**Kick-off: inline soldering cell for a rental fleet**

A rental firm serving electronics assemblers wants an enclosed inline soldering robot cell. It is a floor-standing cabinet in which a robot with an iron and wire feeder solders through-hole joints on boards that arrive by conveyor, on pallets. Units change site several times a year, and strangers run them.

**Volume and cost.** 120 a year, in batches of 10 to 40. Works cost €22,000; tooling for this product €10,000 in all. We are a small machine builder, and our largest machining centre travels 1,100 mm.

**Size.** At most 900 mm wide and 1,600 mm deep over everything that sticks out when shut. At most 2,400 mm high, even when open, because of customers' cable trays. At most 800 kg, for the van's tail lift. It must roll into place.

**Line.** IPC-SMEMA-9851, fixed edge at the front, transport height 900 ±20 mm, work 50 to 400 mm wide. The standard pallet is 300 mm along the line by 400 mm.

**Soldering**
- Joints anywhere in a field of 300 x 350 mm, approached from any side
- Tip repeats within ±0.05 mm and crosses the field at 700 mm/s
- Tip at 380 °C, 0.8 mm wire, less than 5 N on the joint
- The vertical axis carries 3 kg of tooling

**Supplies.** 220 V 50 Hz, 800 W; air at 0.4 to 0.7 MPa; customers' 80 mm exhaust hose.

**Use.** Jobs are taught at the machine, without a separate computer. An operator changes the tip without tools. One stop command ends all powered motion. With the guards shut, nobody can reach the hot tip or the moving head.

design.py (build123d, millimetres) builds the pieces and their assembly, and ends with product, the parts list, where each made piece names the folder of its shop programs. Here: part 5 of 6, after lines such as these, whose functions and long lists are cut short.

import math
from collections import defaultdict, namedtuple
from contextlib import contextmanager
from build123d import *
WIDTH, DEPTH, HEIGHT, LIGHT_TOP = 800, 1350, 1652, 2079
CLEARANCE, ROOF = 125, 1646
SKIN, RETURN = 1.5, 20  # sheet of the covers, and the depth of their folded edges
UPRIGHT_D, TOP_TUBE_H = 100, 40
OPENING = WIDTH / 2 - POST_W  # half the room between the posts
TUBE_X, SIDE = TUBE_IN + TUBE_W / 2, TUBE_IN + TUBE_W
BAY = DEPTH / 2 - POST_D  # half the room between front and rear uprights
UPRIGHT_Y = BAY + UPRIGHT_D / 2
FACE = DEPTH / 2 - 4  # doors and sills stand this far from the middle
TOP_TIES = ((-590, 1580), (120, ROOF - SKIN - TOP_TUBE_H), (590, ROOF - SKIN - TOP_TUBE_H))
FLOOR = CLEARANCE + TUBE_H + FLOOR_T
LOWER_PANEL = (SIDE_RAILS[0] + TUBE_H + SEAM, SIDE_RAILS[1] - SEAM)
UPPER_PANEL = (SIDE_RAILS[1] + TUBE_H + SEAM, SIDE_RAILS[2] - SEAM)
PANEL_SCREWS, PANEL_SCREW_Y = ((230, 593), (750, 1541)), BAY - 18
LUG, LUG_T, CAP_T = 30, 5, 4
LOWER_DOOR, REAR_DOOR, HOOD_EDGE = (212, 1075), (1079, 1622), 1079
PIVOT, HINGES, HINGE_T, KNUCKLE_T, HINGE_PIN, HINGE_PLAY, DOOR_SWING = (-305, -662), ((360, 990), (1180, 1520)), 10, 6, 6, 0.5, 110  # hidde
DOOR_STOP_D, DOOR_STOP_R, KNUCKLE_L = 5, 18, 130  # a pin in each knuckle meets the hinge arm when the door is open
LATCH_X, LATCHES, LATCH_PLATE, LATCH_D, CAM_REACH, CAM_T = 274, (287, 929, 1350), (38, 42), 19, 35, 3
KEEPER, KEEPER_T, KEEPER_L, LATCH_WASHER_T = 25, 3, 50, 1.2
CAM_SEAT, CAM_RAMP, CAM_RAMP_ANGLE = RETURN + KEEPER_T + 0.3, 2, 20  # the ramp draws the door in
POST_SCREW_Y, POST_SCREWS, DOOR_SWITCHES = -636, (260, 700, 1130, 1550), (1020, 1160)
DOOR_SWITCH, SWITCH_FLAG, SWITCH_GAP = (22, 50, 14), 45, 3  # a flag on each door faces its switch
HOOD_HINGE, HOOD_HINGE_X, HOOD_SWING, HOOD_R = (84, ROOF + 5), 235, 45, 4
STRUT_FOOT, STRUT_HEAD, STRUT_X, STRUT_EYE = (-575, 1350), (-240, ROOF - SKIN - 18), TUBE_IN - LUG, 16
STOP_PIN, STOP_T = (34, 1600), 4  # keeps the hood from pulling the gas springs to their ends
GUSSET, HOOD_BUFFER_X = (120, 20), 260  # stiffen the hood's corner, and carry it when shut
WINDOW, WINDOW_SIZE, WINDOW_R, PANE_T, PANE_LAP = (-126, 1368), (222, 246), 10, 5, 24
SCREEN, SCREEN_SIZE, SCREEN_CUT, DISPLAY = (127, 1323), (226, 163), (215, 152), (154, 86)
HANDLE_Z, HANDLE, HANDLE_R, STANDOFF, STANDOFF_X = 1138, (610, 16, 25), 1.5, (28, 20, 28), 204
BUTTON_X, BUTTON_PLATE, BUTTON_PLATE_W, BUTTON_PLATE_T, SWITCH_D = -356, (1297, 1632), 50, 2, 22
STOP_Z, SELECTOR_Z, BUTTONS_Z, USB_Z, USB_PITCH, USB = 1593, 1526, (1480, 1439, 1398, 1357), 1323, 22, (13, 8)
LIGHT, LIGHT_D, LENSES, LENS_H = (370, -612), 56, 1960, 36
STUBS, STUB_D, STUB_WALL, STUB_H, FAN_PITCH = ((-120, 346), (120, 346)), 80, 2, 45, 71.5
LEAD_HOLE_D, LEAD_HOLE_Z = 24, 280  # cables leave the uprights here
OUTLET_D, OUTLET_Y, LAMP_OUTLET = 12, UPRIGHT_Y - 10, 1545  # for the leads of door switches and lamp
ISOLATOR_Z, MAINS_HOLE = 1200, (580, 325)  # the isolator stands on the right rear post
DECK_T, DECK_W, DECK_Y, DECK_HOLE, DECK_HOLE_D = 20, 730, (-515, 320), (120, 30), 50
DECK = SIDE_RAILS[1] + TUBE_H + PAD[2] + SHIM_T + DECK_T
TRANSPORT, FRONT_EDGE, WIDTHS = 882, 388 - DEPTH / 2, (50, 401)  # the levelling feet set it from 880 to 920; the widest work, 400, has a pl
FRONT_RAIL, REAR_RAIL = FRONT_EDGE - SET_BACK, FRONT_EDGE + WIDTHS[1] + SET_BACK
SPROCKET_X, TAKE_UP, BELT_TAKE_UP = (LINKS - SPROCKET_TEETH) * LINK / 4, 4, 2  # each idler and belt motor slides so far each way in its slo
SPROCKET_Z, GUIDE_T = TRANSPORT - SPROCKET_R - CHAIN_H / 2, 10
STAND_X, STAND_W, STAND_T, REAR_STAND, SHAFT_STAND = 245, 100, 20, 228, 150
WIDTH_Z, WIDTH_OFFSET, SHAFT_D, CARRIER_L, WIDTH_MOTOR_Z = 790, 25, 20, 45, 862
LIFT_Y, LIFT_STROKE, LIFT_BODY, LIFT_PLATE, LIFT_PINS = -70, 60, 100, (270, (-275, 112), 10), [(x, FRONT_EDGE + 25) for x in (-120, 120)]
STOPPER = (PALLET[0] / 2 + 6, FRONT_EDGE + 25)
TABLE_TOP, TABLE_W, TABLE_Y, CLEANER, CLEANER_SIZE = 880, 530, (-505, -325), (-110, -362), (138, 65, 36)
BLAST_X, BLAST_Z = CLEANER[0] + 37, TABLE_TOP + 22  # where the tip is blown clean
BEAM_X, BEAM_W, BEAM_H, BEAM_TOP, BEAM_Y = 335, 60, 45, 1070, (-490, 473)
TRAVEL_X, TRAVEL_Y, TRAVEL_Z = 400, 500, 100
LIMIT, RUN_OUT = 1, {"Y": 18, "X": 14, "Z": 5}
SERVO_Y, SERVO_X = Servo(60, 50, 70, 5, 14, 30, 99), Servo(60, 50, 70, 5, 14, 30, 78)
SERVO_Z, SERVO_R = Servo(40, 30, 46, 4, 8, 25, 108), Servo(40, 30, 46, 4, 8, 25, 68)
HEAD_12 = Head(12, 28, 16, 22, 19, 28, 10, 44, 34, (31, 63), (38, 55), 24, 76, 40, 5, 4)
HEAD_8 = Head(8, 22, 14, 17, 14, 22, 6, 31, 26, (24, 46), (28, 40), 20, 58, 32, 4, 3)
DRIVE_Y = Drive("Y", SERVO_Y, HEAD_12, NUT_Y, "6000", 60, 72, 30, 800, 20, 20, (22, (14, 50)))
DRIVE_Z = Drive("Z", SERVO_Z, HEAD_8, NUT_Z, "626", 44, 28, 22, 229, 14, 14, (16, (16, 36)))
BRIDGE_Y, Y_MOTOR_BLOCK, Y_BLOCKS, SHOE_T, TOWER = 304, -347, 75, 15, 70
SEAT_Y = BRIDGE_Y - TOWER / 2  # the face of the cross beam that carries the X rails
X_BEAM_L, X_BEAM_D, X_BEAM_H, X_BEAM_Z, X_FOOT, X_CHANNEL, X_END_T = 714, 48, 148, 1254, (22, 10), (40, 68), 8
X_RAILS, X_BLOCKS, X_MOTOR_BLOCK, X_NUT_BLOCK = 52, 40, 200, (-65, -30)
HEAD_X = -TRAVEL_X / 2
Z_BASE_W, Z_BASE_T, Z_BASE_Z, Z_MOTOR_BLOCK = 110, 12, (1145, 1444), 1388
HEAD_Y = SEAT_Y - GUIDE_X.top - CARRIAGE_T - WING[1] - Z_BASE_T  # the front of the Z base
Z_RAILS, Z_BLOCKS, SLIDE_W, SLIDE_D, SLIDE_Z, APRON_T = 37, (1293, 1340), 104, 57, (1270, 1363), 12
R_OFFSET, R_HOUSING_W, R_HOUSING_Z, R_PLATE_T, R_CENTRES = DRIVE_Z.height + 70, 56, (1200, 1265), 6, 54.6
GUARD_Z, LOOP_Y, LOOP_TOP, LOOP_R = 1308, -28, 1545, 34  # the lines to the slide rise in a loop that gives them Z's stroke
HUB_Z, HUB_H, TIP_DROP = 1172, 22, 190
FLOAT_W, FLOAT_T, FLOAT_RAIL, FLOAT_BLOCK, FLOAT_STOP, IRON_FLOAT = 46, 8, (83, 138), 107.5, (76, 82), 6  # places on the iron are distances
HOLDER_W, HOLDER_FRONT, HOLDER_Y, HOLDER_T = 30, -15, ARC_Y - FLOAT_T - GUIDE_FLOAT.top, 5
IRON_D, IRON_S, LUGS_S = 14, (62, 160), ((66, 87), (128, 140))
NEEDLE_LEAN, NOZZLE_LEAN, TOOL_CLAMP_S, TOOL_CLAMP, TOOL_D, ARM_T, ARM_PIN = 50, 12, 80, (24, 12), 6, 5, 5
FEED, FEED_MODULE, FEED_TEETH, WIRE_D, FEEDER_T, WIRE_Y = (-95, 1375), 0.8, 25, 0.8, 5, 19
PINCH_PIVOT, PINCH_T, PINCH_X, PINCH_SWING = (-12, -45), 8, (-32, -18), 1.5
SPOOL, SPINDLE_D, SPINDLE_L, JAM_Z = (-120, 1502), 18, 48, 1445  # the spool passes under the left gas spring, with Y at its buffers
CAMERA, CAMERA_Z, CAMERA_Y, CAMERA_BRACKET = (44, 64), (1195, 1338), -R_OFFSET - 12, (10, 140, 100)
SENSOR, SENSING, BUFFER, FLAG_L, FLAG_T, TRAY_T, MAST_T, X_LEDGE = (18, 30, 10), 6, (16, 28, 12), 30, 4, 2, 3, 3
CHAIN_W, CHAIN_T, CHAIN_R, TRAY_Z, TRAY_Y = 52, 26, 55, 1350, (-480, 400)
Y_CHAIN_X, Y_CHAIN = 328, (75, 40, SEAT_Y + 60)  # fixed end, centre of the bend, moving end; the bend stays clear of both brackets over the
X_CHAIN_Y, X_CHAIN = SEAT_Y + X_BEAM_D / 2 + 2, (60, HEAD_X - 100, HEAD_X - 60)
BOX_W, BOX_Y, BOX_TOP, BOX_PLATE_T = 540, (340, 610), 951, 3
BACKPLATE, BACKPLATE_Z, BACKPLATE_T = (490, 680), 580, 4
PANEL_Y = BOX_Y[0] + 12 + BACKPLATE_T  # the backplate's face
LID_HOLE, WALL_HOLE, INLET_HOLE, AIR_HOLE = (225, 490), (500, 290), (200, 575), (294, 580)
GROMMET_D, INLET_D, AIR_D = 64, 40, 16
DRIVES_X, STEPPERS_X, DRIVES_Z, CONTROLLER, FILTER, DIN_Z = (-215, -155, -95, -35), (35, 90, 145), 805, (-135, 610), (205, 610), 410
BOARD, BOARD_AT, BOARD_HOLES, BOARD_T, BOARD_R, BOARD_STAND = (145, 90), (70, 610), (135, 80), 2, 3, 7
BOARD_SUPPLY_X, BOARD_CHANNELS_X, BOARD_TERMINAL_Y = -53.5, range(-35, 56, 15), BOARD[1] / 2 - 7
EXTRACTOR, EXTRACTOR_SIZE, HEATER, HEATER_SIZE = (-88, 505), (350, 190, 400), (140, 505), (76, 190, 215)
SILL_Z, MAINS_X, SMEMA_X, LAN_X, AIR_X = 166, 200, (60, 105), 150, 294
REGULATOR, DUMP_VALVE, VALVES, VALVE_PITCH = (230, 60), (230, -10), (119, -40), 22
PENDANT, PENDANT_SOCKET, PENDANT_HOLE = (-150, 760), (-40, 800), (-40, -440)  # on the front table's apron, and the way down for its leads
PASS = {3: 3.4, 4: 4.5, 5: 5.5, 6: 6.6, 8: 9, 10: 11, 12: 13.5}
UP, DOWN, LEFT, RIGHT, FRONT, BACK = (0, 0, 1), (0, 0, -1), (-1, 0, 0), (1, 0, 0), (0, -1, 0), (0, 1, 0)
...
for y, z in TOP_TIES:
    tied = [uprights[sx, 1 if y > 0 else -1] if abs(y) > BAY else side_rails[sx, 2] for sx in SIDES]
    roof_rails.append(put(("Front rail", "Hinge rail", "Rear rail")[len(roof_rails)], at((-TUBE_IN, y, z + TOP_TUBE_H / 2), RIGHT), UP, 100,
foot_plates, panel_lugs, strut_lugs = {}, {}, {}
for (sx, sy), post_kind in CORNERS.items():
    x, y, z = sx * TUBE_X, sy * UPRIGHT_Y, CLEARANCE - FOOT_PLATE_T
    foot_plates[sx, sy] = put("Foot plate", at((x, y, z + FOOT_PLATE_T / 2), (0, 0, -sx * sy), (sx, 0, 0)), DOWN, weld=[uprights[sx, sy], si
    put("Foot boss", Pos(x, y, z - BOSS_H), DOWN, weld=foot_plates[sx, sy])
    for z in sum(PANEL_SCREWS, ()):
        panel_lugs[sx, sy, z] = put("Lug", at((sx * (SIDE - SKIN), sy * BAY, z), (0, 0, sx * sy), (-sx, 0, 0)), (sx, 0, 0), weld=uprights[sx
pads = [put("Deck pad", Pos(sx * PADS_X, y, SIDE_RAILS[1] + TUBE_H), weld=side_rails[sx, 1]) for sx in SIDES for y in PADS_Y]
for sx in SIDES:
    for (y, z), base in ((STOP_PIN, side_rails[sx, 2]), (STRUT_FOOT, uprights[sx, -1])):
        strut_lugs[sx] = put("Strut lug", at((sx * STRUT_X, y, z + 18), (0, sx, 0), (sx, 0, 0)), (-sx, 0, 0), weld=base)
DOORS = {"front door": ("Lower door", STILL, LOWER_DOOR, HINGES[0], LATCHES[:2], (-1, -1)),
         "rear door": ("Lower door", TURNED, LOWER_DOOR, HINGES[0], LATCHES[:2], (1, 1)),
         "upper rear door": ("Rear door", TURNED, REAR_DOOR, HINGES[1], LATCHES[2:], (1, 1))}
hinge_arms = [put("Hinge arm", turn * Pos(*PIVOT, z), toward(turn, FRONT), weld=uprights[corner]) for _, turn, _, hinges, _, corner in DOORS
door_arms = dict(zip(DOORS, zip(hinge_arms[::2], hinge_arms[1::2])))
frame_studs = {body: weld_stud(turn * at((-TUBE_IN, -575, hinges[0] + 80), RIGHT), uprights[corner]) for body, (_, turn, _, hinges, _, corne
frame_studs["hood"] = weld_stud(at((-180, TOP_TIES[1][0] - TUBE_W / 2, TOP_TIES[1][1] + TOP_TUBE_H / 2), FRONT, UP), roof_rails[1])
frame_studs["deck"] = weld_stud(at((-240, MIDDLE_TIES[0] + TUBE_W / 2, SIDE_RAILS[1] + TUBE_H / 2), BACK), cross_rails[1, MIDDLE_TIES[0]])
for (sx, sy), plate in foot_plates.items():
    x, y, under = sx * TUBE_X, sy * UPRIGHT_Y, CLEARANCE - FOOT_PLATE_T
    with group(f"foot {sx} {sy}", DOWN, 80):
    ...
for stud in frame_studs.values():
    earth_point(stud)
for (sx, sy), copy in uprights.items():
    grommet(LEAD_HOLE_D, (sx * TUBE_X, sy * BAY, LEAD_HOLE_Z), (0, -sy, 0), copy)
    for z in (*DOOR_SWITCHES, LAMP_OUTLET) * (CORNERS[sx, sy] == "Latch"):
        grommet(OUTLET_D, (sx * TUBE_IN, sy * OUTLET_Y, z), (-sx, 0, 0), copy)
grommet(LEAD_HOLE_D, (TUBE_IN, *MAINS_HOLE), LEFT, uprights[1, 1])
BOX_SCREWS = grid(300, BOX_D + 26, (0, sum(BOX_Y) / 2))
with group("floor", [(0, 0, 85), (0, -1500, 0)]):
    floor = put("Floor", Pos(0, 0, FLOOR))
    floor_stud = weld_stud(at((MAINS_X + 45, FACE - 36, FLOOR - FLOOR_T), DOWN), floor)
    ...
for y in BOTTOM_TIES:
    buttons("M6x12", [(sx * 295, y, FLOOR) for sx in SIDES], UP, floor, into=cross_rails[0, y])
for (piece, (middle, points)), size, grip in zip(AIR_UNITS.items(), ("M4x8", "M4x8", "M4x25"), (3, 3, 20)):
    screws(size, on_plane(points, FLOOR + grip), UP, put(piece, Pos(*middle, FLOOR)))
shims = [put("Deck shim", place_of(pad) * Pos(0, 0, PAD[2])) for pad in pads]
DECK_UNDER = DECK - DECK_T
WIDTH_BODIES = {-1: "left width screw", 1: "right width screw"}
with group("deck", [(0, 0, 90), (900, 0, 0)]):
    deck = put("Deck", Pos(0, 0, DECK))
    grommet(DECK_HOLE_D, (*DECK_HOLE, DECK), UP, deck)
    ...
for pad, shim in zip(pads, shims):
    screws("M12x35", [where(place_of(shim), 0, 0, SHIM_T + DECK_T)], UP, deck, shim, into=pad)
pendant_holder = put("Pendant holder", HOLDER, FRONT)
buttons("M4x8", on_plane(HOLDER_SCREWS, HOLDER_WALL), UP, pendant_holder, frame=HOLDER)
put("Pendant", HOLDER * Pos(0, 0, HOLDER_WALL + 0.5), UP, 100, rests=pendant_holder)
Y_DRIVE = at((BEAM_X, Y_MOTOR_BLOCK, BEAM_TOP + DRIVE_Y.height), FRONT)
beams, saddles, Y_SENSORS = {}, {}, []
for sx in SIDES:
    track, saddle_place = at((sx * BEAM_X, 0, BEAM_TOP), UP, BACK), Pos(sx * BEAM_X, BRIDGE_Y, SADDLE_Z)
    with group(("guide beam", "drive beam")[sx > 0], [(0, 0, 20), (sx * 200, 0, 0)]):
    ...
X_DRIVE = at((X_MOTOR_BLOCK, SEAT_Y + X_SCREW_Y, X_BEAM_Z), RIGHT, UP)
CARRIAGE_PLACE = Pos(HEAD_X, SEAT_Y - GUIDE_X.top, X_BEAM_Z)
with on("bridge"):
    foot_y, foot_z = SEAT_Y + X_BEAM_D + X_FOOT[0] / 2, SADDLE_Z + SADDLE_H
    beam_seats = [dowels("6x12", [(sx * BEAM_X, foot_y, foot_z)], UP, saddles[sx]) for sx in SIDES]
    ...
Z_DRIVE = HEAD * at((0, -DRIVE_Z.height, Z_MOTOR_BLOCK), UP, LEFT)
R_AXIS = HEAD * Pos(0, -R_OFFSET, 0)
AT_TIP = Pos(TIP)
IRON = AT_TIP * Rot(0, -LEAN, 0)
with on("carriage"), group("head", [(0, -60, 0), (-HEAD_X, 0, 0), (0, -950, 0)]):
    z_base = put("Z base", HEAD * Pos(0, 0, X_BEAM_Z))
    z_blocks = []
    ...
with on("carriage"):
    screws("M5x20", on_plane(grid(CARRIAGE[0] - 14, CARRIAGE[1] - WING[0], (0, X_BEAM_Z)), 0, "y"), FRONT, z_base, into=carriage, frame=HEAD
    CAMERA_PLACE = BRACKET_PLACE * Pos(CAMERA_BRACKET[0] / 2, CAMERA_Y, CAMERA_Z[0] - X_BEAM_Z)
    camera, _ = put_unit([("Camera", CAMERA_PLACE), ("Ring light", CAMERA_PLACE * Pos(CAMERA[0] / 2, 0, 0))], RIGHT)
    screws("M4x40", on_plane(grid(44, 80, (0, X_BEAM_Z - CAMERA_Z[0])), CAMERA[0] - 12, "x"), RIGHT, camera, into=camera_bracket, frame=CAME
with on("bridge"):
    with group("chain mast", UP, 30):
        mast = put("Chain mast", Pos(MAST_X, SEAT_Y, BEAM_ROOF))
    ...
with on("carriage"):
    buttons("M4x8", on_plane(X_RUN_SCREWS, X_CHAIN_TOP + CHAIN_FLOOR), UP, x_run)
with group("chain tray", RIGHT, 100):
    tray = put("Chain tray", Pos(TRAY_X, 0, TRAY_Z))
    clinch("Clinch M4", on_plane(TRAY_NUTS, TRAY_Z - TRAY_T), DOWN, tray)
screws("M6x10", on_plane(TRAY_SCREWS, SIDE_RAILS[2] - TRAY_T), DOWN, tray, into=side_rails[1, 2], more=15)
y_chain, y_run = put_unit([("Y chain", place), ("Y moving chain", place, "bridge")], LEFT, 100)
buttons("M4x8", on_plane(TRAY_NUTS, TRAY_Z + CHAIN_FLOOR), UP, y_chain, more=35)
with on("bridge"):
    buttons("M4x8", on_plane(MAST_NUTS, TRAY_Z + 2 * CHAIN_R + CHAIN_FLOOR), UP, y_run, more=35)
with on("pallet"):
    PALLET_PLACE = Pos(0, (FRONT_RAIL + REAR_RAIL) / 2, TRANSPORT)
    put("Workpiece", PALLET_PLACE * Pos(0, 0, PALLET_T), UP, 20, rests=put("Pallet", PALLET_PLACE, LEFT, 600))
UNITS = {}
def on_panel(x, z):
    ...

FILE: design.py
with group("control box", [(0, 0, 5), (0, 400, 0)]):
    box_base = put("Box base", Pos(0, BOX_Y[0], FLOOR))
    box_shell = put("Box shell", Pos(0, BOX_Y[0], BOX_Z), weld=box_base)
    PLATE_SCREWS, COVER_SCREWS = grid(BACKPLATE[0] - 24, BACKPLATE[1] - 24, (0, BACKPLATE_Z)), grid(BOX_W - RETURN - 2, BOX_H - 120, (0, BOX_Z + BOX_H / 2))
    clinch("Standoff M5x12", on_plane(PLATE_SCREWS, BOX_Y[0], "y"), BACK, box_shell)
    clinch("Clinch M4", on_plane(COVER_SCREWS, BOX_Y[1] - SKIN, "y"), FRONT, box_shell)
    box_stud = weld_stud(at((SKIN - BOX_W / 2, 540, 330), RIGHT), box_shell)
    box_lid = put("Box lid", Pos(0, BOX_Y[0], BOX_TOP - BOX_PLATE_T), weld=box_shell)
    earth_point(box_stud, 60)
    for piece, (x, y), (w, deep, _) in (("Fume extractor", EXTRACTOR, EXTRACTOR_SIZE), ("Heater controller", HEATER, HEATER_SIZE)):
        unit = put_unit([(piece, Pos(x, y, BOX_TOP)), *[("Extractor lid", Pos(x, y, BOX_TOP))] * (piece == "Fume extractor")])[0]
        screws("M5x12", on_plane(grid(w - 36, deep - 50, (x, y)), BOX_TOP - BOX_PLATE_T), DOWN, box_lid, into=unit)
    grommet(GROMMET_D, (*LID_HOLE, BOX_TOP), UP, box_lid)
    grommet(GROMMET_D, (BOX_W / 2, *WALL_HOLE), RIGHT, box_shell)
    grommet(LEAD_HOLE_D, (BOX_W / 2, *MAINS_HOLE), RIGHT, box_shell)
    grommet(INLET_D, (*INLET_HOLE, BOX_Z), UP, box_base)
    with group("backplate", BACK, 320):
        backplate = put("Backplate", on_panel(0, BACKPLATE_Z))
        for piece, places in (("Servo drive", [(x, DRIVES_Z) for x in DRIVES_X]), ("Stepper drive", [(x, DRIVES_Z) for x in STEPPERS_X]), ("Motion controller", [CONTROLLER]), ("Mains filter", [FILTER])):
            for x, z in places:
                unit = put(piece, on_panel(x, z), BACK)
                UNITS[unit] = (x, PANEL_Y + WALL_UNITS[piece][0][2], z)
                screws("M4x8", [(0, side * (WALL_UNITS[piece][0][1] / 2 + 6), 3) for side in SIDES], UP, unit, into=backplate, frame=on_panel(x, z))
        din_rail = put("Din rail", on_panel(0, DIN_Z), BACK)
        buttons("M4x6", [(x, 0, 1) for x in (-110, 0, 110)], UP, din_rail, into=backplate, frame=on_panel(0, DIN_Z))
        x = -sum(DIN_UNITS[piece][0][0] for piece in DIN_ROW) / 2
        for piece in DIN_ROW:
            w, _, deep = DIN_UNITS[piece][0]
            unit = put(piece, on_panel(x + w / 2, DIN_Z), LEFT if piece == "End bracket" and x < 0 else RIGHT, 500)
            UNITS[unit] = (x + w / 2, PANEL_Y + deep, DIN_Z)
            if piece == "End bracket":
                screws("M4x20", [(0, 0, 0.7 * deep)], UP, unit, din_rail, into=backplate, frame=place_of(unit), more=15)
            x += w
        BOARD_PLACE = on_panel(*BOARD_AT) * Pos(0, 0, BOARD_STAND)
        for x, y in grid(*BOARD_HOLES):
            put("Board spacer", on_panel(*BOARD_AT) * Pos(x, y, 0), BACK)
        put("Interface board", BOARD_PLACE, BACK)
        screws("M3x12", on_plane(grid(*BOARD_HOLES), BOARD_T), UP, into=backplate, frame=BOARD_PLACE)
    buttons("M5x10", on_plane(PLATE_SCREWS, PANEL_Y, "y"), BACK, backplate)
    BOX_FAN_PLACE = at((SKIN - BOX_W / 2, *BOX_FAN), RIGHT)
    buttons("M4x12", on_plane(grid(FAN_PITCH, FAN_PITCH), -SKIN), DOWN, box_shell, into=put("Fan", BOX_FAN_PLACE, [(0, 40, 0), (40, 0, 0), (0, 150, 0)]), frame=BOX_FAN_PLACE)
    buttons("M4x6", on_plane(COVER_SCREWS, BOX_Y[1] + SKIN, "y"), BACK, put("Box cover", Pos(0, BOX_Y[1], BOX_Z), BACK))
for row in (BOX_SCREWS[::2], BOX_SCREWS[1::2]):
    screws("M5x8", on_plane(row, BOX_Z), UP, box_base)
LAMP = at((0, TOP_TIES[0][0], TOP_TIES[0][1]), DOWN)
screws("M5x16", [(x, 0, 10) for x in (-185, 185)], UP, put("Work lamp", LAMP, DOWN), into=roof_rails[0], frame=LAMP, more=15)

# ---------------------------------------------------------------- posts: caps TIG welded on and dressed
posts, keepers, DOOR_SWITCH_PLACES = {}, {}, {}
BUTTON_FACE, LIGHT_PLACE = -DEPTH / 2 - BUTTON_PLATE_T, Pos(*LIGHT, HEIGHT)
for (sx, sy), post_kind in CORNERS.items():
    turn, place = TURNED if sy > 0 else STILL, corner_place(sx, sy)
    with group(f"post {sx} {sy}", (0, sy, 0), 150):
        post_copy = posts[sx, sy] = put(f"{post_kind} post", place)
        cap_place = place * Pos(0, 0, HEIGHT - CAP_T / 2 - CLEARANCE) * Rot(0, 180 * (post_kind == "Latch"), 0)
        cap = put("Light cap" if (sx, sy) == (1, -1) else "Post cap", cap_place, weld=post_copy)
        if (sx, sy) == (1, -1):
            LIGHT_SCREWS = [polar(18, angle, LIGHT) for angle in (60, 180, 300)]
            light = put_unit([("Stack light", LIGHT_PLACE), *[(f"{colour} lens", Pos(*LIGHT, LENSES + k * LENS_H)) for k, colour in enumerate(("Green", "Yellow", "Red"))]])[0]
            buttons("M4x8", on_plane(LIGHT_SCREWS, HEIGHT + 4), UP, light, into=cap)
        if post_kind == "Hinge":
            fitting([("Isolator", at((-BUTTON_X, DEPTH / 2, ISOLATOR_Z), BACK))], BACK, SKIN)
        if post_kind == "Button":
            button_plate = put("Button plate", Pos(BUTTON_X, -DEPTH / 2, BUTTON_PLATE[0]), FRONT)
            stop_place, selector_place = at((BUTTON_X, BUTTON_FACE - 2, STOP_Z), FRONT), at((BUTTON_X, BUTTON_FACE, SELECTOR_Z), FRONT)
            fitting([(piece, stop_place) for piece in ("Stop switch", "Stop mushroom", "Stop legend")], FRONT, 2 + BUTTON_PLATE_T + SKIN)
            fitting([("Selector", selector_place), ("Selector knob", selector_place)], FRONT, BUTTON_PLATE_T + SKIN)
            for colour, z in zip(("Green", "Yellow", "White", "Green"), BUTTONS_Z):
                fitting([(f"{colour} button", at((BUTTON_X, BUTTON_FACE, z), FRONT))], FRONT, BUTTON_PLATE_T + SKIN)
            for side in SIDES:
                put("Usb socket", at((BUTTON_X + side * USB_PITCH / 2, BUTTON_FACE, USB_Z), FRONT), FRONT, press=button_plate)
    upright_copy = uprights[sx, sy]
    if post_kind != "Latch":
        buttons("M5x10", [(-OPENING, POST_SCREW_Y, z) for z in POST_SCREWS], RIGHT, post_copy, into=upright_copy, frame=turn)
        continue
    for z in LATCHES:
        keepers[sy, z] = put("Keeper", turn * at((OPENING, RETURN - FACE, z), UP, BACK), toward(turn, LEFT))
        buttons("M5x12", [(OPENING - KEEPER_T, POST_SCREW_Y, z + dz) for dz in (-15, 15)], LEFT, keepers[sy, z], post_copy, into=upright_copy, frame=turn)
    for z in DOOR_SWITCHES:
        DOOR_SWITCH_PLACES[sy, z] = switch = turn * at((OPENING, POST_SCREW_Y - 2, z), LEFT)
        screws("M4x16", [(2, dz, 9) for dz in (-17, 17)], UP, put("Door switch", switch, toward(turn, LEFT)), post_copy, into=upright_copy, frame=switch)

# ---------------------------------------------------------------- doors, roof and hood: TIG and spot welded, then powder coated
def switch_flag(turn, z, door_copy):
    put("Switch flag", turn * at((OPENING - DOOR_SWITCH[2] - SWITCH_GAP, SKIN - FACE, z), UP, BACK), toward(turn, BACK), weld=door_copy)


doors, door_studs, door_stops, LATCH_PLACES = {}, {}, {}, {}
for body, (piece, turn, heights, hinges, latches, corner) in DOORS.items():
    out = toward(turn, FRONT)
    with on(body), group(body, out, 100):
        doors[body] = put(piece, turn * Pos(0, -FACE, heights[0]))
        knuckles = [put("Hinge knuckle", turn * Pos(*PIVOT, z), -out, weld=doors[body]) for z in (hinges[0], hinges[1] - HINGE_T - KNUCKLE_T - HINGE_PLAY)]
        switch_flag(turn, DOOR_SWITCHES[heights == REAR_DOOR], doors[body])
        door_studs[body] = weld_stud(turn * at((-280, SKIN - FACE, hinges[0] + 80), BACK), doors[body])
        earth_point(door_studs[body])
        for z in latches:
            place = turn * at((LATCH_X, -FACE, z), BACK)
            LATCH_PLACES[f"{body} latch {z}"] = (body, place, put_unit([("Latch body", place), ("Latch rotor", place, f"{body} latch {z}")], out))
            put("Latch nut", place * Pos(0, 0, SKIN), -out, 40)
    for arm, knuckle, side in zip(door_arms[body], knuckles, (1, -1)):
        inward = [toward(turn, move) for move in ((0, 0, 25 * side), (0, 130, 0))]
        put("Dowel 6x16", place_of(arm) * Pos(0, 0, -HINGE_T - (KNUCKLE_T if side < 0 else 0)), inward, press=arm)
        with on(body):
            dowels(f"{DOOR_STOP_D}x{2 * KNUCKLE_T}", [(*DOOR_STOP, KNUCKLE_T * (side < 0))], (0, 0, -side), knuckle, place_of(knuckle), inward)
        door_stops[body] = [BODIES[body][-1], arm]
    for z in latches:
        _, place, (_, rotor) = LATCH_PLACES[f"{body} latch {z}"]
        with on(f"{body} latch {z}"):
            put("Latch cam", place * Pos(0, 0, CAM_SEAT), [toward(turn, move) for move in ((0, 26, 0), (9, 0, 0), (0, 95, 0))])
            put("Latch washer", place * Pos(0, 0, CAM_SEAT + CAM_T), -out, 20)
            buttons("M5x10", [(0, 0, CAM_SEAT + CAM_T + LATCH_WASHER_T)], UP, into=rotor, frame=place)

with group("roof"):
    roof = put("Roof", Pos(0, 0, ROOF))
    for x, y in STUBS:
        put("Exhaust stub", Pos(x, y, ROOF), weld=roof)
    ROOF_FANS = [at((x, y, ROOF - SKIN), DOWN) for x, y in STUBS]
    for place in ROOF_FANS:
        buttons("M4x12", on_plane(grid(FAN_PITCH, FAN_PITCH), -SKIN), DOWN, roof, into=put("Fan", place, DOWN), frame=place)
buttons("M5x10", [(x, TOP_TIES[2][0], ROOF) for x in (-280, 0, 280)], UP, roof, into=roof_rails[2])

for sx in SIDES:
    place = Pos(sx * HOOD_BUFFER_X, TOP_TIES[0][0], TOP_TIES[0][1] + TOP_TUBE_H)
    want_hole(roof_rails[0], "tap", place, 6, 8)
    put("Hood buffer", place)
SCREEN_PLACE, PANE = at((SCREEN[0], -FACE, SCREEN[1]), FRONT), at((WINDOW[0], SKIN - FACE, WINDOW[1]), BACK)
HINGE_SCREWS = [sx * HOOD_HINGE_X + dx for sx in SIDES for dx in (-35, 35)]
with on("hood"), group("hood", [(0, -50, 0), (0, 0, 700)]):
    hood = put("Hood", Pos(0, -FACE, HOOD_EDGE))
    for sx in SIDES:
        put("Strut lug", at((sx * (STRUT_X + LUG_T), STRUT_HEAD[0], ROOF - SKIN), (0, -sx, 0), (-sx, 0, 0)), DOWN, weld=hood)
        hood_stop = put("Hood stop", Pos(sx * (STRUT_X - STRUT_EYE / 4), *HOOD_HINGE), DOWN, weld=hood)
        put("Hood gusset", Pos(sx * (STRUT_X - STRUT_EYE / 4), SKIN - FACE, ROOF - SKIN), BACK, 20, weld=hood)
    switch_flag(STILL, DOOR_SWITCHES[1], hood)
    clinch("Clinch M5", [(x, HOOD_HINGE[0] - 24, ROOF - SKIN) for x in HINGE_SCREWS], DOWN, hood)
    pane_studs = [weld_stud(PANE * Pos(x, y, 0), hood) for x, y in grid(WINDOW_SIZE[0] + 2 * PANE_LAP - 16, WINDOW_SIZE[1] - 40)]
    door_studs["hood"] = weld_stud(at((-180, HOOD_HINGE[0] - 70, ROOF - SKIN), DOWN), hood)
    earth_point(door_studs["hood"])
    put("Window gasket", PANE, BACK, glue=hood)
    for copy, d in ((put("Window", PANE * Pos(0, 0, STUD_HEAD), BACK), 5), (put("Window frame", PANE * Pos(0, 0, STUD_HEAD + PANE_T), BACK), PASS[4])):
        for stud in pane_studs:
            want_hole(copy, "plain", stud * Pos(0, 0, 10), d, 10)
    for stud in pane_studs:
        nut_on(stud, PANE_T + SKIN)
    screen, *panes = put_unit([(piece, SCREEN_PLACE) for piece in ("Touchscreen", "Touchscreen glass", "Touchscreen display")], FRONT)
    join(screen, "glue", *panes)
    for side in SIDES:
        clamp = put("Screen clamp", SCREEN_PLACE * at((0, side * (SCREEN_CUT[1] / 2 + 7), -SKIN - KEEPER), (-side, 0, 0), (0, -side, 0)), BACK)
        screws("M4x10", [(x, side * (SCREEN_CUT[1] / 2 - 9), -SKIN - KEEPER) for x in (-15, 15)], DOWN, clamp, into=screen, frame=SCREEN_PLACE)
    standoffs = [put("Handle standoff", Pos(sx * STANDOFF_X, -FACE, HANDLE_Z - 4), FRONT) for sx in SIDES]
    handle = put("Handle", Pos(0, -FACE - STANDOFF[1], HANDLE_Z), FRONT)
    for sx, standoff in zip(SIDES, standoffs):
        screws("M5x30", [(sx * STANDOFF_X + dx, SKIN - FACE, HANDLE_Z) for dx in (-7, 7)], BACK, hood, standoff, into=handle)
    put("Buffer strip", Pos(140, 10 - FACE, HOOD_EDGE), DOWN, glue=hood)
for sx in SIDES:
    place = Pos(sx * HOOD_HINGE_X, *HOOD_HINGE)
    leaf, flap = put_unit([("Hinge leaf", place), ("Hinge flap", place, "hood")])
    buttons("M5x12", [(dx, 24, -2) for dx in (-35, 35)], UP, leaf, roof, into=roof_rails[1], frame=place)
    with on("hood"):
        buttons("M5x8", [(dx, -24, -2) for dx in (-35, 35)], UP, flap, hood, frame=place)
STRUT_WAY = Vector(0, STRUT_HEAD[0] - STRUT_FOOT[0], STRUT_HEAD[1] - STRUT_FOOT[1]).normalized()
struts = {}
for sx, name in zip(SIDES, ("left", "right")):
    place = at((sx * (STRUT_X - STRUT_EYE / 2), *STRUT_FOOT), STRUT_WAY)
    struts[name] = (place, put_unit([("Strut tube", place, f"{name} strut"), ("Strut rod", place, f"{name} strut rod")], [(0, 0, -120), (0, 60, 0)]))
    want_hole(strut_lugs[sx], "tap", at((sx * STRUT_X, *STRUT_FOOT), (-sx, 0, 0)), 5, 9.5)
    for eye, body, forward in ((STRUT_FOOT, "frame", [(0, 60, 0)]), (STRUT_HEAD, "hood", []), (STOP_PIN, "frame", [(0, -180, 0)])):
        stop_pin = put("Strut pin", at((sx * STRUT_X, *eye), (-sx, 0, 0)), [(-30 * sx, 0, 0), *forward, (0, 0, -120)], body=body)
        put("Nut M5", at((sx * (STRUT_X + LUG_T), *eye), (sx, 0, 0)), [(8 * sx, 0, 0), *forward, (0, 0, -120)], body=body)

# ---------------------------------------------------------------- side panels
for sx in SIDES:
    turn = TURNED if sx > 0 else STILL
    for level, piece, place in ((0, ("Vent panel", "Lower panel")[sx > 0], turn * Pos(-SIDE, 0, LOWER_PANEL[0])), (1, ("Left panel", "Right panel")[sx > 0], Pos(sx * SIDE, 0, UPPER_PANEL[0]))):
        panel = put(piece, place, (sx, 0, 0))
        for sy in SIDES:
            for z in PANEL_SCREWS[level]:
                buttons("M5x8", [(sx * SIDE, sy * PANEL_SCREW_Y, z)], (sx, 0, 0), panel, into=panel_lugs[sx, sy, z])


# ================================================================ cables and hoses
BEND, LANE = 3.2, 7  # bend radius in diameters, and the pitch of cables in a bundle
POWER, SIGNAL, LEAD, EARTH, AIR = "#d9772b plastic", "#6b4f9e plastic", "black rubber", "#4fa52e plastic", "#3c6fc4 plastic"
CABLES, _ = [], None


def corners_of(way):
    """A way is a list of corners (x, y, z) or (x, y, z, radius), with _ for what stays; a body's name says what carries those after it.
    A negative radius marks the free bend of a loop, which is held only where it ends."""
    body, corners = "frame", []
    for item in way:
        if isinstance(item, str):
            body = item
        else:
            x, y, z, r = (*item, 0)[:4]
            corners.append((body, Vector(*(tuple(corners[-1][1])[k] if v is None else v for k, v in enumerate((x, y, z)))), r))
    return corners


def cable(d, finish, *way):
    corners = corners_of(way)
    legs = [(b[1] - a[1]).normalized() for a, b in zip(corners, corners[1:])]
    marks = [(*corners[0][:2], legs[0])]
    for (body, point, r), before, after in zip(corners[1:], legs, legs[1:]):
        back = max(abs(r), BEND * d) * math.tan(math.radians(before.get_angle(after)) / 2)
        marks += [(body, point - before * back, before), (body, point + after * back, after)][r < 0:]
    marks.append((*corners[-1][:2], legs[-1]))
    marks = [b for a, b in zip([None, *marks], marks) if not a or (b[1] - a[1]).dot(b[2]) > 0.5]
    CABLES.append({"d": d, "finish": finish, "through": [[body, [round(v, 1) for v in point], [round(v, 3) for v in leg]] for body, point, leg in marks]})


def lane(trunk, across, column, row=0):
    """One cable's way in a bundle: its place across the trunk is carried round each corner."""
    corners = corners_of(trunk)
    legs = [(b[1] - a[1]).normalized() for a, b in zip(corners, corners[1:])]
    shift, way = (Vector(across) * column + legs[0].cross(Vector(across)) * row) * LANE, []
    for (body, point, r), a, b in zip(corners, legs[:1] + legs, legs + legs[-1:]):
        mitre = (a + b).normalized()
        way += [body, (*(point + shift - a * (shift.dot(mitre) / a.dot(mitre))), r and r - shift.dot((b - a * a.dot(b)).normalized()))]
        shift -= mitre * (2 * shift.dot(mitre))
    return way


def on_head(*way):
    return [item if isinstance(item, str) else tuple(v if v is None else v + zero for v, zero in zip(item, (HEAD_X, HEAD_Y, 0, 0))) for item in way]


def z_loop(x, hole_x, hole_y):
    """From the carriage up beside the Z motor, over, and down through the belt guard. The loop sinks as the slide goes down."""
    return on_head((x, LOOP_Y, _), "slide", (_, _, LOOP_TOP, -LOOP_R), (_, -R_OFFSET, _, LOOP_R), (_, _, LOOP_TOP - 90), (hole_x, hole_y, GUARD_Z + 45), (_, _, GUARD_Z - 4))


WIRING_Y, TAKEN = 520, defaultdict(int)


def terminal(unit):
    """The next free terminal of a unit in the control box, and the corner where its wire turns into a layer of the harness."""
    piece = unit.rpartition("-")[0]
    (w, h, _deep), (x, y, z) = (WALL_UNITS | DIN_UNITS)[piece][0], UNITS[unit]
    columns, k = max((w - 6) // 9 - 1, 2), TAKEN[unit]
    x, z = x + 9 * (k % columns - (columns - 1) / 2), z - 0.22 * h + 7 * (k // columns)
    TAKEN[unit] += 1
    TAKEN["layer"] += 1
    return [(x, y, z), (x, WIRING_Y + LANE * (TAKEN["layer"] % 7), z)]


def patch(finish, *units):
    for a, b in zip(units, units[1:]):
        end = terminal(b)[0]
        cable(3, finish, *terminal(a), (end[0], _, end[2]), end)


def to_board(unit, x, side):
    """Two cores into a terminal at the upper or lower edge of the interface board."""
    mouth, outside = (where(BOARD_PLACE, x, side * (BOARD_TERMINAL_Y + out), BOARD_T + 4) for out in (2, 24))
    cable(3, LEAD, *terminal(unit), (outside.X, _, outside.Z), outside, mouth)


def through_lid(unit, way):
    start, (x, y, _z) = terminal(unit), corners_of(way)[0][1]
    return [*start, *[(x, _, _)] * (abs(x - start[0][0]) > 50), (x, _, BOX_TOP - 95), (x, y, BOX_TOP - 28), *way]


def through_wall(unit, way):
    x, y, z = corners_of(way)[0][1]
    return [*terminal(unit), (x - 130, _, z + 40), (x - 75, y, z), *way]


# Supply rails
#   220 V 50 Hz, 10 A: inlet, isolator on the rear post, breaker C10, filter; from there the 24 V supply and the fume extractor.
#   Earth, unswitched: inlet, floor, terminal strip; from there the box, the frame, each door, deck and rail, and a core of each mains cable.
#   220 V switched, 10 A: through poles 1 and 2 of two contactors in series to the four servo drives and the heater controller.
#   24 V, 10 A: from the terminal strip to controller, PLC, safety relay, interface board, screen, fans and lamp.
#   24 V switched, 6 A: through pole 3 of both contactors to the three stepper drives.
#   Air, 0.4 to 0.7 MPa: inlet, filter regulator with pressure switch, dump valve, valve block; lift and stop cylinders, and the tip cleaner's nozzle.
# Drives and outputs
#   Y 400 W (peak 8.4 A), X 200 W, Z 100 W, R 50 W: servo drives 1 to 4, each by a power cable of 0.75 mm2 and an encoder cable.
#   Z brake, 0.3 A: output 1 of the interface board, through pole 4 of both contactors, by two more cores of the Z power cable.
#   Valves: outputs 2 to 4, stack light: 5 to 7, by the terminal strip. They keep their supply in a stop, so the red tier shows it.
#   Feeder 1.5 A, width 2.8 A, transport 1.7 A: stepper drives 1 to 3, each by one cable.
#   Iron, 36 V 400 kHz, with thermocouple and tip earth: heater controller, through both chains and the hollow R shaft.
# Inputs
#   Home and limit sensors of X and Z, the home sensor of R and the jam sensor: junction boxes, then the motion controller; those of Y directly.
#   Board sensors, reed switches, width sensor, calibrator, pressure switch, buttons and SMEMA lines: PLC.
#   Camera, screen, pendant, USB and Ethernet: motion controller.
# Safety relay, two channels
#   Inputs: stop button, four door switches, mode selector, and the pendant's stop button and enabling switch.
#   Outputs: both contactors, the servo drives' safe torque off, and the dump valve. A stop cuts all seven motors, sets the Z brake and exhausts the air.
#   Teach mode: the enabling switch, while it is held, stands in for the hood's switch, and the servo drives are held to a safe 250 mm/s.
AMPLIFIER, STEPPERS = {axis: f"Servo drive-{k + 1}" for k, axis in enumerate("YXZR")}, [f"Stepper drive-{k}" for k in (1, 2, 3)]
MOTION, PLC, SAFETY, TERMINALS = "Motion controller-1", "Plc-1", "Safety relay-1", "Terminal strip-1"

# ---------------------------------------------------------------- supply and control box
for side, start in zip(SIDES, ([(MAINS_X, FACE - 24, SILL_Z), (_, MAINS_HOLE[0] - 4, _)], [*terminal("Breaker-1"), (MAINS_X - 50, MAINS_HOLE[0] + 4, DIN_Z - 20)])):
    cable(8, LEAD, *start, (_, _, MAINS_HOLE[1]), (-BUTTON_X, _, _), (_, _, ISOLATOR_Z - 5 * side), (_, DEPTH / 2 - ISOLATOR_DEPTH, _))
patch(POWER, "Breaker-1", "Mains filter-1", "Contactor-2", "Contactor-1", *reversed(AMPLIFIER.values()))
patch(POWER, "Mains filter-1", "Power supply-1")
for chain_of_units in (("Power supply-1", TERMINALS, PLC, SAFETY), (TERMINALS, MOTION), (TERMINALS, "Contactor-2", "Contactor-1", *reversed(STEPPERS)),
                       ("Contactor-2", "Contactor-1", AMPLIFIER["Z"]), (SAFETY, "Contactor-1"), (SAFETY, "Contactor-2")):
    patch(LEAD, *chain_of_units)
patch("yellow plastic", SAFETY, *reversed(AMPLIFIER.values()))
patch(SIGNAL, PLC, MOTION, *AMPLIFIER.values(), *STEPPERS)
to_board(TERMINALS, BOARD_SUPPLY_X, -1)
for k, x in enumerate(BOARD_CHANNELS_X):
    to_board(PLC if k else MOTION, x, 1)
    to_board(TERMINALS if k else "Contactor-2", x, -1)
cable(3, LEAD, *terminal(TERMINALS), (-200, _, BOX_FAN[1]), (15 - BOX_W / 2, BOX_FAN[0] + 75, _), (_, BOX_FAN[0] + 40, _))
for unit, x, dx, dy in ((PLC, SMEMA_X[0], -12, 6), (PLC, SMEMA_X[1], -12, -1), (MOTION, LAN_X, -9, -8)):
    cable(5, SIGNAL, *terminal(unit), (INLET_HOLE[0] + dx, INLET_HOLE[1] + dy, 280), (_, _, SILL_Z + 3 * dy), (x, FACE - 50, SILL_Z), (_, FACE - 22, _))

# ---------------------------------------------------------------- through both chains to the bridge and the head
y_low, x_low, drop_x, drop_y = TRAY_Z + CHAIN_T / 2, BEAM_ROOF + CHAIN_T / 2, MAST_X - 41, Y_CHAIN[2] + 41
TO_BRIDGE = [(*LID_HOLE, 1090), (_, _, 1130, 40), (Y_CHAIN_X, _, 1233, 40), (_, _, y_low, 40), (_, Y_CHAIN[1] + 6, _), "bridge", (_, Y_CHAIN[1] - CHAIN_R, _, CHAIN_R),
             (_, _, y_low + 2 * CHAIN_R, CHAIN_R), (_, drop_y, _, 40), (drop_x, _, _, 25), (_, _, 1400)]
TO_HEAD = [*TO_BRIDGE, (_, _, x_low, 25), (drop_x - 50, _, _, 60), (X_CHAIN[0] + 50, X_CHAIN_Y, _, 60), (X_CHAIN[1] - CHAIN_R, _, _, CHAIN_R), (_, _, x_low + 2 * CHAIN_R, CHAIN_R),
           "carriage", (X_CHAIN[1] + 6, _, _), (HEAD_X - 15, _, _, 40), (_, X_CHAIN_Y - 40, _)]


def sockets(servo, flange, way=1):
    """Where the power and the encoder socket lie along a servo's axis."""
    return flange + way * (servo.length - 34), flange + way * (servo.length - 12)


for k, (d, finish) in enumerate(((6, POWER), (5, SIGNAL))):
    x, face = sockets(SERVO_X, X_MOTOR_BLOCK + HEAD_12.length)[k], SEAT_Y + X_SCREW_Y + SERVO_X.side / 2 + 9
    cable(d, finish, *through_lid(AMPLIFIER["X"], lane(TO_BRIDGE, RIGHT, 2.5, k - 0.5)), (_, _, 1298 + 12 * k), (x, _, _), (_, _, X_BEAM_Z), (_, face, _))
    z, face = sockets(SERVO_Z, Z_MOTOR_BLOCK + HEAD_8.length)[k], SERVO_Z.side / 2 + 9 - DRIVE_Z.height
    cable(d, finish, *through_lid(AMPLIFIER["Z"], lane(TO_HEAD, RIGHT, 0.5 - k, 0.5)), *on_head((_, 22 + 4 * k, _), (3 - 8 * k, _, z), (_, face, _)))
    z, (x, y) = sockets(SERVO_R, R_HOUSING_Z[1], -1)[k], GUARD_HOLES[16]
    cable(5, finish, *through_lid(AMPLIFIER["R"], lane(TO_HEAD, RIGHT, -2.5, 0.5 - k)), *on_head((_, 36, _)), *z_loop(x - 6 * k, x, y + 5.4 * k - 2.7),
          *on_head((-47, _, R_HOUSING_Z[1]), (_, _, z), (-SERVO_R.side / 2 - 9, _, _)))
    y, top = sockets(SERVO_Y, Y_MOTOR_BLOCK - HEAD_12.length, -1)[k], BEAM_TOP + DRIVE_Y.height + SERVO_Y.side / 2 + 9
    Y_TRUNK = [(LID_HOLE[0], LID_HOLE[1] - 2 * LANE, BOX_TOP), (_, _, 1000, 36), (BEAM_X + 39, _, _, 20), (_, LID_HOLE[1] - 44, _)]
    cable(d, finish, *through_lid(AMPLIFIER["Y"], lane(Y_TRUNK, RIGHT, 1 + k)), (_, y, _), (_, _, top + 30), (BEAM_X, _, _), (_, _, top))
for k, place in enumerate(Y_SENSORS):
    cable(3, LEAD, *through_lid(MOTION, lane(Y_TRUNK, RIGHT, -k)), (_, place.position.Y, _), (_, _, place.position.Z - SENSOR[1] / 2))
junction_x, junction_y, junction_z = where(X_JUNCTION, 0, 0, 10)
cable(5, SIGNAL, *through_lid(MOTION, lane(TO_BRIDGE, RIGHT, 1.5, 0.5)), (_, _, junction_z), (junction_x + 60, junction_y, _), (junction_x + 35, _, _))
for k, x in enumerate(X_SENSORS):
    cable(3, LEAD, "bridge", (x, SEAT_Y + X_CHANNEL[0] - 5, X_BEAM_Z - 15), (_, _, X_BEAM_Z - 26), (_, junction_y + 4 - 3 * (k % 2), _), (junction_x + 14 * (1 - k), _, _), (_, _, junction_z - 15))
cable(5, POWER, *through_lid(STEPPERS[0], lane(TO_HEAD, RIGHT, -0.5, -0.5)), *on_head((_, 27, _), (_, _, FEED[1]), (FEED[0] + FEED_CENTRES / 2 + 21, _, _)))
cable(5, SIGNAL, *through_lid(MOTION, lane(TO_HEAD, RIGHT, 0.5, -0.5)), *on_head((_, 25, _), (_, _, 1395), (23, _, _)))
cable(5, SIGNAL, *through_lid(MOTION, lane(TO_HEAD, RIGHT, 1.5, -0.5)), *on_head((_, 27, _), (76, _, _), (_, CAMERA_Y, _), (_, _, CAMERA_Z[1])))
for k, (x, place) in enumerate(zip((-3, 3, 3), Z_SENSORS)):
    cable(3, LEAD, *on_head("carriage", (x, -5, where(place, 0, -SENSOR[1] / 2, 0).Z), (_, _, Z_LEAD_HOLE + (1.6, 1.6, -1.6)[k]), (_, 26 - 2 * k, _), (30 + 8 * k, _, _), (_, _, 1360)))
x, y = GUARD_HOLES[12]
cable(3, LEAD, *on_head("carriage", (x, 21, 1430), (_, _, 1456)), *z_loop(x - 8, x, y), *on_head((_, _, 1260), (33, _, 1240), (_, _, R_HOUSING_Z[0] + SENSOR[1])))
cable(3, LEAD, *on_head("carriage", (FEED[0] + 17, 0, JAM_Z + 10), (-66, _, _), (_, _, 1490), (_, 42, _), (38, _, _), (_, _, 1412), (_, 30, _)))

# ---------------------------------------------------------------- iron lead, fume hose and solder wire
heater_x, way = HEATER[0] + HEATER_SIZE[0] / 2, lane(TO_HEAD, RIGHT, -1.5, -0.5)
cable(5, "#b0352c plastic", (heater_x, way[1][1], 1050), (way[1][0], _, _), *way, *on_head((_, 36, _)), *z_loop(-36, -4.5, -R_OFFSET), *on_head("spindle", (_, _, HUB_Z - 12)),
      "iron", where(IRON, IRON_D / 2, 0, IRON_S[1] - 10))
way, nozzle, needle = lane(TO_HEAD, RIGHT, -1.5, 0.5)[8:], AT_TIP * Rot(0, NOZZLE_LEAN, 0), AT_TIP * Rot(0, NEEDLE_LEAN, 0)
cable(HOSE_D, "#8d9096 plastic", (*EXTRACTOR, BOX_TOP + EXTRACTOR_SIZE[2] + REDUCER_H), (_, _, 1440), (way[1][0], _, _), (_, _, way[1][2]), *way,
      *z_loop(-28, 3, -R_OFFSET), *on_head("spindle", (_, _, HUB_Z - 20)), "iron", where(nozzle, 0, 0, TOOL_TOP + 30), where(nozzle, 0, 0, TOOL_TOP))
cable(WIRE_D, "tin", *on_head("carriage", (FEED[0], Z_BASE_T - WIRE_Y, SPOOL[1]), (_, _, FEED[1] - NOZZLE_Z[1])))
cable(4, "white plastic", *on_head("carriage", (FEED[0], Z_BASE_T - WIRE_Y, FEED[1] - NOZZLE_Z[1]), (_, _, 1310, 30), (_, -170, 1240, 80), "slide", (-70, -300, 1150, 60), (30, -290, 1100, 60), "spindle", (85, -160, 1108, 30)),
      "iron", where(needle, 0, 0, TOOL_TOP + 45), where(needle, 0, 0, TOOL_TOP))


# ---------------------------------------------------------------- over the lid: heater, extractor, roof fans and screen
def over_lid(unit, column, row=2):
    return through_lid(unit, [(LID_HOLE[0] + column * LANE, LID_HOLE[1] + row * LANE, BOX_TOP)])


cable(5, POWER, *over_lid("Contactor-1", -2), (_, _, 1000), (heater_x, _, _))
cable(4, SIGNAL, *over_lid(MOTION, -1), (_, _, 1020), (heater_x, _, _))
cable(5, POWER, *over_lid("Mains filter-1", 0), (_, _, 1200), (EXTRACTOR[0] + EXTRACTOR_SIZE[0] / 2 - 3, _, _))
for k, (x, y) in enumerate(STUBS):
    cable(3, LEAD, *over_lid(TERMINALS, k - 1, 3), (_, _, ROOF - 10 - 8 * k), (x, _, _), (_, y + 40, _))
cable(5, SIGNAL, *over_lid(MOTION, 1, 3), (_, _, 1590), (SCREEN[0], _, _), (_, HOOD_HINGE[0] - 20, _), "hood", (_, HOOD_HINGE[0] - 110, ROOF - 12), (_, 41 - FACE, _), (_, _, SCREEN[1]), (_, SKIN + KEEPER - KEEPER_T - FACE, _))

# ---------------------------------------------------------------- up through the deck
TO_DECK = [(BOX_W / 2 - 25, WALL_HOLE[0], WALL_HOLE[1] + 1.5 * LANE), (OPENING, _, _, 26), (_, _, 470, 26), (_, DECK_HOLE[1], _, 26), (DECK_HOLE[0], _, _, 26), (_, _, DECK - 50)]
on_deck, sensor_y, lift_back, stop_back = (_, _, DECK + 6), FRONT_RAIL + GUIDE_T + 2.5, LIFT_Y + 24, STOPPER[1] + 14
for k, (d, finish, unit, way) in enumerate((
        (5, POWER, STEPPERS[1], [(_, _, DECK + 10), (160, REAR_STAND - 28, _), (_, _, WIDTH_MOTOR_Z), (STAND_X - WIDTH_OFFSET - 28.5, _, _)]),
        (5, POWER, STEPPERS[2], [(_, _, DECK + 8), (SPROCKET_X, FRONT_RAIL + 17, _), (_, FRONT_RAIL - 41, _), (_, _, SPROCKET_Z - 85)]),
        (3, LEAD, PLC, [on_deck, (-STAND_X, REAR_RAIL - 20, _), (_, WIDTH_SENSOR.position.Y - SENSOR[1] / 2, _)]),
        *[(3, LEAD, PLC, [on_deck, *[(80, -240, _)] * (place.position.X < 100), (place.position.X, sensor_y, _), (_, _, SPROCKET_Z - 13)]) for place in BOARD_SENSORS],
        (3, LEAD, PLC, [on_deck, (70, TABLE_Y[1] + 8, _), (_, _, TABLE_TOP + 10), (_, CLEANER[1] + 28, _)]),
        (3, LEAD, PLC, [(_, _, DECK_UNDER - 14), (40, lift_back + 40, _), (_, lift_back, _)]),
        (3, LEAD, PLC, [on_deck, (STOPPER[0], -200, _), (_, stop_back, _)]))):
    cable(d, finish, *through_wall(unit, lane(TO_DECK, BACK, k % 3 - 1, k // 3 - 1)), *way)

# ---------------------------------------------------------------- air
cable(8, AIR, (AIR_X, FACE - 22, SILL_Z), (_, AIR_HOLE[1], _), (_, _, FLOOR + 37), (_, REGULATOR[1], _), (_, _, FLOOR + 99), (REGULATOR[0] + 21, _, _))
cable(6, AIR, (REGULATOR[0] - 21, REGULATOR[1], FLOOR + 99), (REGULATOR[0] - 50, _, _), (_, DUMP_VALVE[1], _), (DUMP_VALVE[0] - 21, _, _))
cable(6, AIR, (DUMP_VALVE[0], DUMP_VALVE[1] - 21, FLOOR + 99), (_, VALVES[1] - 15, _), (_, _, FLOOR + 10), (VALVES[0] + 46, _, _))
for k, (dx, dy) in enumerate(((-17, -5), (-17, 5), (-5, -17), (5, -17), (17, -5))):
    to_lift = [(_, _, DECK_UNDER - 115), (-15 + 30 * k, LIFT_Y, _), (_, _, DECK_UNDER - LIFT_BODY)]
    to_stop = [(_, _, DECK + 16), (STOPPER[0] + 30, STOPPER[1] + 12 * k - 30, _), (_, _, DECK + 50 + 24 * (k % 2)), (STOPPER[0] + 15, _, _)]
    to_cleaner = [(_, _, DECK + 12), (100, -240, _), (-8, TABLE_Y[1] + 8, _), (_, _, BLAST_Z), (_, CLEANER[1], _), where(BLAST, 0, 0, BLAST_FITTING)]
    cable(4, AIR, (VALVES[0] + VALVE_PITCH * (k // 2 - 1), VALVES[1] + 40 * (k % 2) - 20, FLOOR + 46), (_, _, 300), (DECK_HOLE[0] + dx, DECK_HOLE[1] + dy, 420), *(to_lift, to_stop, to_cleaner)[k // 2])

# ---------------------------------------------------------------- along the floor and up inside the uprights
ALONG_FLOOR = [(BOX_W / 2 - 25, WALL_HOLE[0], WALL_HOLE[1] - 1.5 * LANE), (OPENING, _, _, 34), (_, 440, _, 30), (_, 370, FLOOR + 14, 30), (_, 330, _)]
floor_lanes = iter([lane(ALONG_FLOOR, BACK, column - 2.5, row) for column in range(6) for row in (-1, 0, 1)])


def along_floor(d, finish, unit, *way):
    cable(d, finish, *through_wall(unit, next(floor_lanes)), *way)


def up_inside(sx, sy, dx, dz, y, z):
    """Across the floor to a corner, in at the upright's lead hole, and up."""
    crossing = [(_, sy * (290 + dx + dz), _), (-OPENING - 15, _, _)] * (sx < 0)
    return [*crossing, (_, sy * 400, _), (sx * TUBE_X + dx, sy * (BAY - 60), LEAD_HOLE_Z + dz), (_, sy * y, _), (_, _, z)]


def to_door_switch(sy, k):
    return [*up_inside(-sy, sy, 8 * k - 4, -4, OUTLET_Y, DOOR_SWITCHES[k]), (-sy * (OPENING - 9), _, _), (_, sy * (-POST_SCREW_Y - 9), _)]


for k in (0, 1):
    along_floor(4, "yellow plastic", SAFETY, *to_door_switch(1, k))
along_floor(3, LEAD, PLC, (_, REGULATOR[1] + 100, _), (REGULATOR[0], _, _), (_, _, FLOOR + 99), (_, REGULATOR[1] + 21, _))
along_floor(4, LEAD, TERMINALS, (_, REGULATOR[1] + 70, _), (VALVES[0], _, _), (_, VALVES[1] + 90, FLOOR + 33), (_, VALVES[1] + 50, _))
along_floor(3, "yellow plastic", SAFETY, (_, DUMP_VALVE[1], _), (_, _, FLOOR + 134), (DUMP_VALVE[0] + 11, _, _))
for side, finish, unit in zip(SIDES, (SIGNAL, "yellow plastic"), (MOTION, SAFETY)):
    along_floor(5, finish, unit, (_, PENDANT_HOLE[1], _), (PENDANT_HOLE[0] + 3 * side, _, _), (_, _, PENDANT_SOCKET[1]), (_, APRON_Y + 22, _))
cable(6, LEAD, (PENDANT_SOCKET[0], APRON_Y + 6, PENDANT_SOCKET[1]), (_, APRON_Y - 30, _), (_, _, PENDANT[1] + 175), (PENDANT[0] + 60, _, _))
along_floor(4, "yellow plastic", SAFETY, *up_inside(-1, -1, 0, 0, UPRIGHT_Y - 10, SELECTOR_Z), (_, BUTTON_FACE + 36, _))
along_floor(4, "yellow plastic", SAFETY, *up_inside(-1, -1, -4, 4, UPRIGHT_Y - 20, STOP_Z), (_, BUTTON_FACE + 44, _))
along_floor(5, SIGNAL, PLC, *up_inside(-1, -1, -4, -4, UPRIGHT_Y, BUTTONS_Z[-1]), (_, BUTTON_FACE + 34, _))
for side in SIDES:
    along_floor(3, SIGNAL, MOTION, *up_inside(-1, -1, 4, 4 * side, UPRIGHT_Y + 10, USB_Z - 60), (BUTTON_X + 7 * side, _, USB_Z), (_, BUTTON_FACE + 14, _))
for high, low in zip(BUTTONS_Z, BUTTONS_Z[1:]):
    for side in SIDES:
        cable(2.5, SIGNAL, (BUTTON_X + 3 * side, BUTTON_FACE + 34, high - 5), (_, BUTTON_FACE + 48, _), (_, _, low + 5), (_, BUTTON_FACE + 34, _))
for k in (0, 1):
    along_floor(4, "yellow plastic", SAFETY, *to_door_switch(-1, k))
along_floor(4, LEAD, TERMINALS, *up_inside(1, -1, -4, 4, UPRIGHT_Y - 18, 1500), (_, -OUTLET_Y, LAMP_OUTLET), (260, _, _), (230, _, TOP_TIES[0][1] - 8), (200, _, _))
along_floor(5, LEAD, TERMINALS, *up_inside(1, -1, 4, 4, -LIGHT[1], 1540), (*LIGHT, 1610), (_, _, LENSES - 60))

# ---------------------------------------------------------------- earth
cable(4, EARTH, *terminal(TERMINALS), (MAINS_X + 8, INLET_HOLE[1], 300), (_, _, SILL_Z), (_, FACE - 24, _))
floor_lug = where(floor_stud, 0, EARTH_BARREL, 12)
cable(4, EARTH, (MAINS_X + 6, FACE - 24, SILL_Z + 6), (_, floor_lug.Y, _), (floor_lug.X, _, _), floor_lug)
for a, b in (RAIL_BOND, DECK_BOND):
    a, b = (where(lug, 0, EARTH_BARREL, 12) for lug in (a, b))
    cable(3, EARTH, a, (a.X, b.Y, a.Z), b)
cable(4, EARTH, *terminal(TERMINALS), where(box_stud, 0, EARTH_BARREL, 60), where(box_stud, 0, EARTH_BARREL, 12))
cable(4, EARTH, *through_wall(TERMINALS, [(BOX_W / 2 - 25, WALL_HOLE[0] + 18, WALL_HOLE[1] + 8)]), (OPENING - 28, _, _), (_, _, 330), where(frame_studs["rear door"], 0, EARTH_BARREL, 30), where(frame_studs["rear door"], 0, EARTH_BARREL, 12))
DOOR_BIGHT, HOOD_BIGHT = 70, 38  # each lead hangs so far below its stud on the frame, which is the slack for the whole swing
for body, stud in door_studs.items():
    (start, out), (end, back) = ([where(lug, 0, EARTH_BARREL, z) for z in (12, 28)] for lug in (frame_studs[body], stud))
    low = start.Z - (HOOD_BIGHT if body == "hood" else DOOR_BIGHT)
    cable(3, EARTH, start, out, (_, _, low), body, (back.X, back.Y, low), *[back] * (body != "hood"), end)


# ================================================================ how it moves
def joint(name, kind, base, moves, point, axis, span=None, **more):
    return {"name": name, "type": kind, "on": base, "moves": moves, "at": list(point), "axis": [round(v, 6) for v in axis], **({"range": list(span)} if span else {}), **more}


def rotor(body, base, place):
    """A body that turns freely about the z axis of its place."""
    return joint(body, "hinge", base, body, place.position, toward(place, UP))


def to_buffers(axis, travel):
    return min(travel, 0) - RUN_OUT[axis], max(travel, 0) + RUN_OUT[axis]


JOINTS = [
    joint("Y", "slide", "frame", "bridge", (BEAM_X, BRIDGE_Y, SADDLE_Z), BACK, to_buffers("Y", -TRAVEL_Y)),
    joint("X", "slide", "bridge", "carriage", CARRIAGE_PLACE.position, RIGHT, to_buffers("X", TRAVEL_X)),
    # Z reaches a bare board on the chains; over the rails and the table the controller keeps the tip above them
    joint("Z", "slide", "carriage", "slide", (HEAD_X, HEAD_Y, SLIDE_Z[0]), UP, to_buffers("Z", -TRAVEL_Z)),
    # R has no hard stop: its encoder counts whole turns without power, so the drive always knows where it is in its range
    joint("R", "hinge", "slide", "spindle", where(R_AXIS, 0, 0, R_HOUSING_Z[0]), UP, (-180, 180)),
    joint("tip float", "slide", "spindle", "iron", where(IRON, 0, HOLDER_Y, FLOAT_BLOCK), toward(IRON, UP), (0, IRON_FLOAT)),
    rotor("y screw", "frame", Y_DRIVE), rotor("x screw", "bridge", X_DRIVE), rotor("z screw", "carriage", Z_DRIVE),
    rotor("r motor", "slide", place_of(r_motor_pulley)),
    joint("pinch arm", "hinge", "carriage", "pinch arm", PINCH_PLACE.position, FRONT, (0, PINCH_SWING)),
    rotor("feed wheel", "carriage", wheels[0]), rotor("pinch wheel", "pinch arm", wheels[1]), rotor("spool", "carriage", SPOOL_PLACE),
    joint("width", "slide", "frame", "rear rail", (0, REAR_RAIL, WIDTH_Z), BACK, (WIDTHS[0] - WIDTHS[1], 0)),
    *[rotor(WIDTH_BODIES[sx], "frame", place_of(width_screws[sx])) for sx in SIDES], rotor("width motor", "frame", place_of(width_pulleys[0])),
    joint("belt idler", "hinge", "frame", "belt idler", BELT_IDLER.position, BACK),
    rotor("drive shaft", "frame", place_of(front_sprockets[0])), rotor("front idler", "frame", place_of(front_sprockets[1])),
    *[joint(body, "hinge", "rear rail", body, place_of(copy).position, BACK) for body, copy in zip(("rear sprocket", "rear idler"), rear_sprockets)],
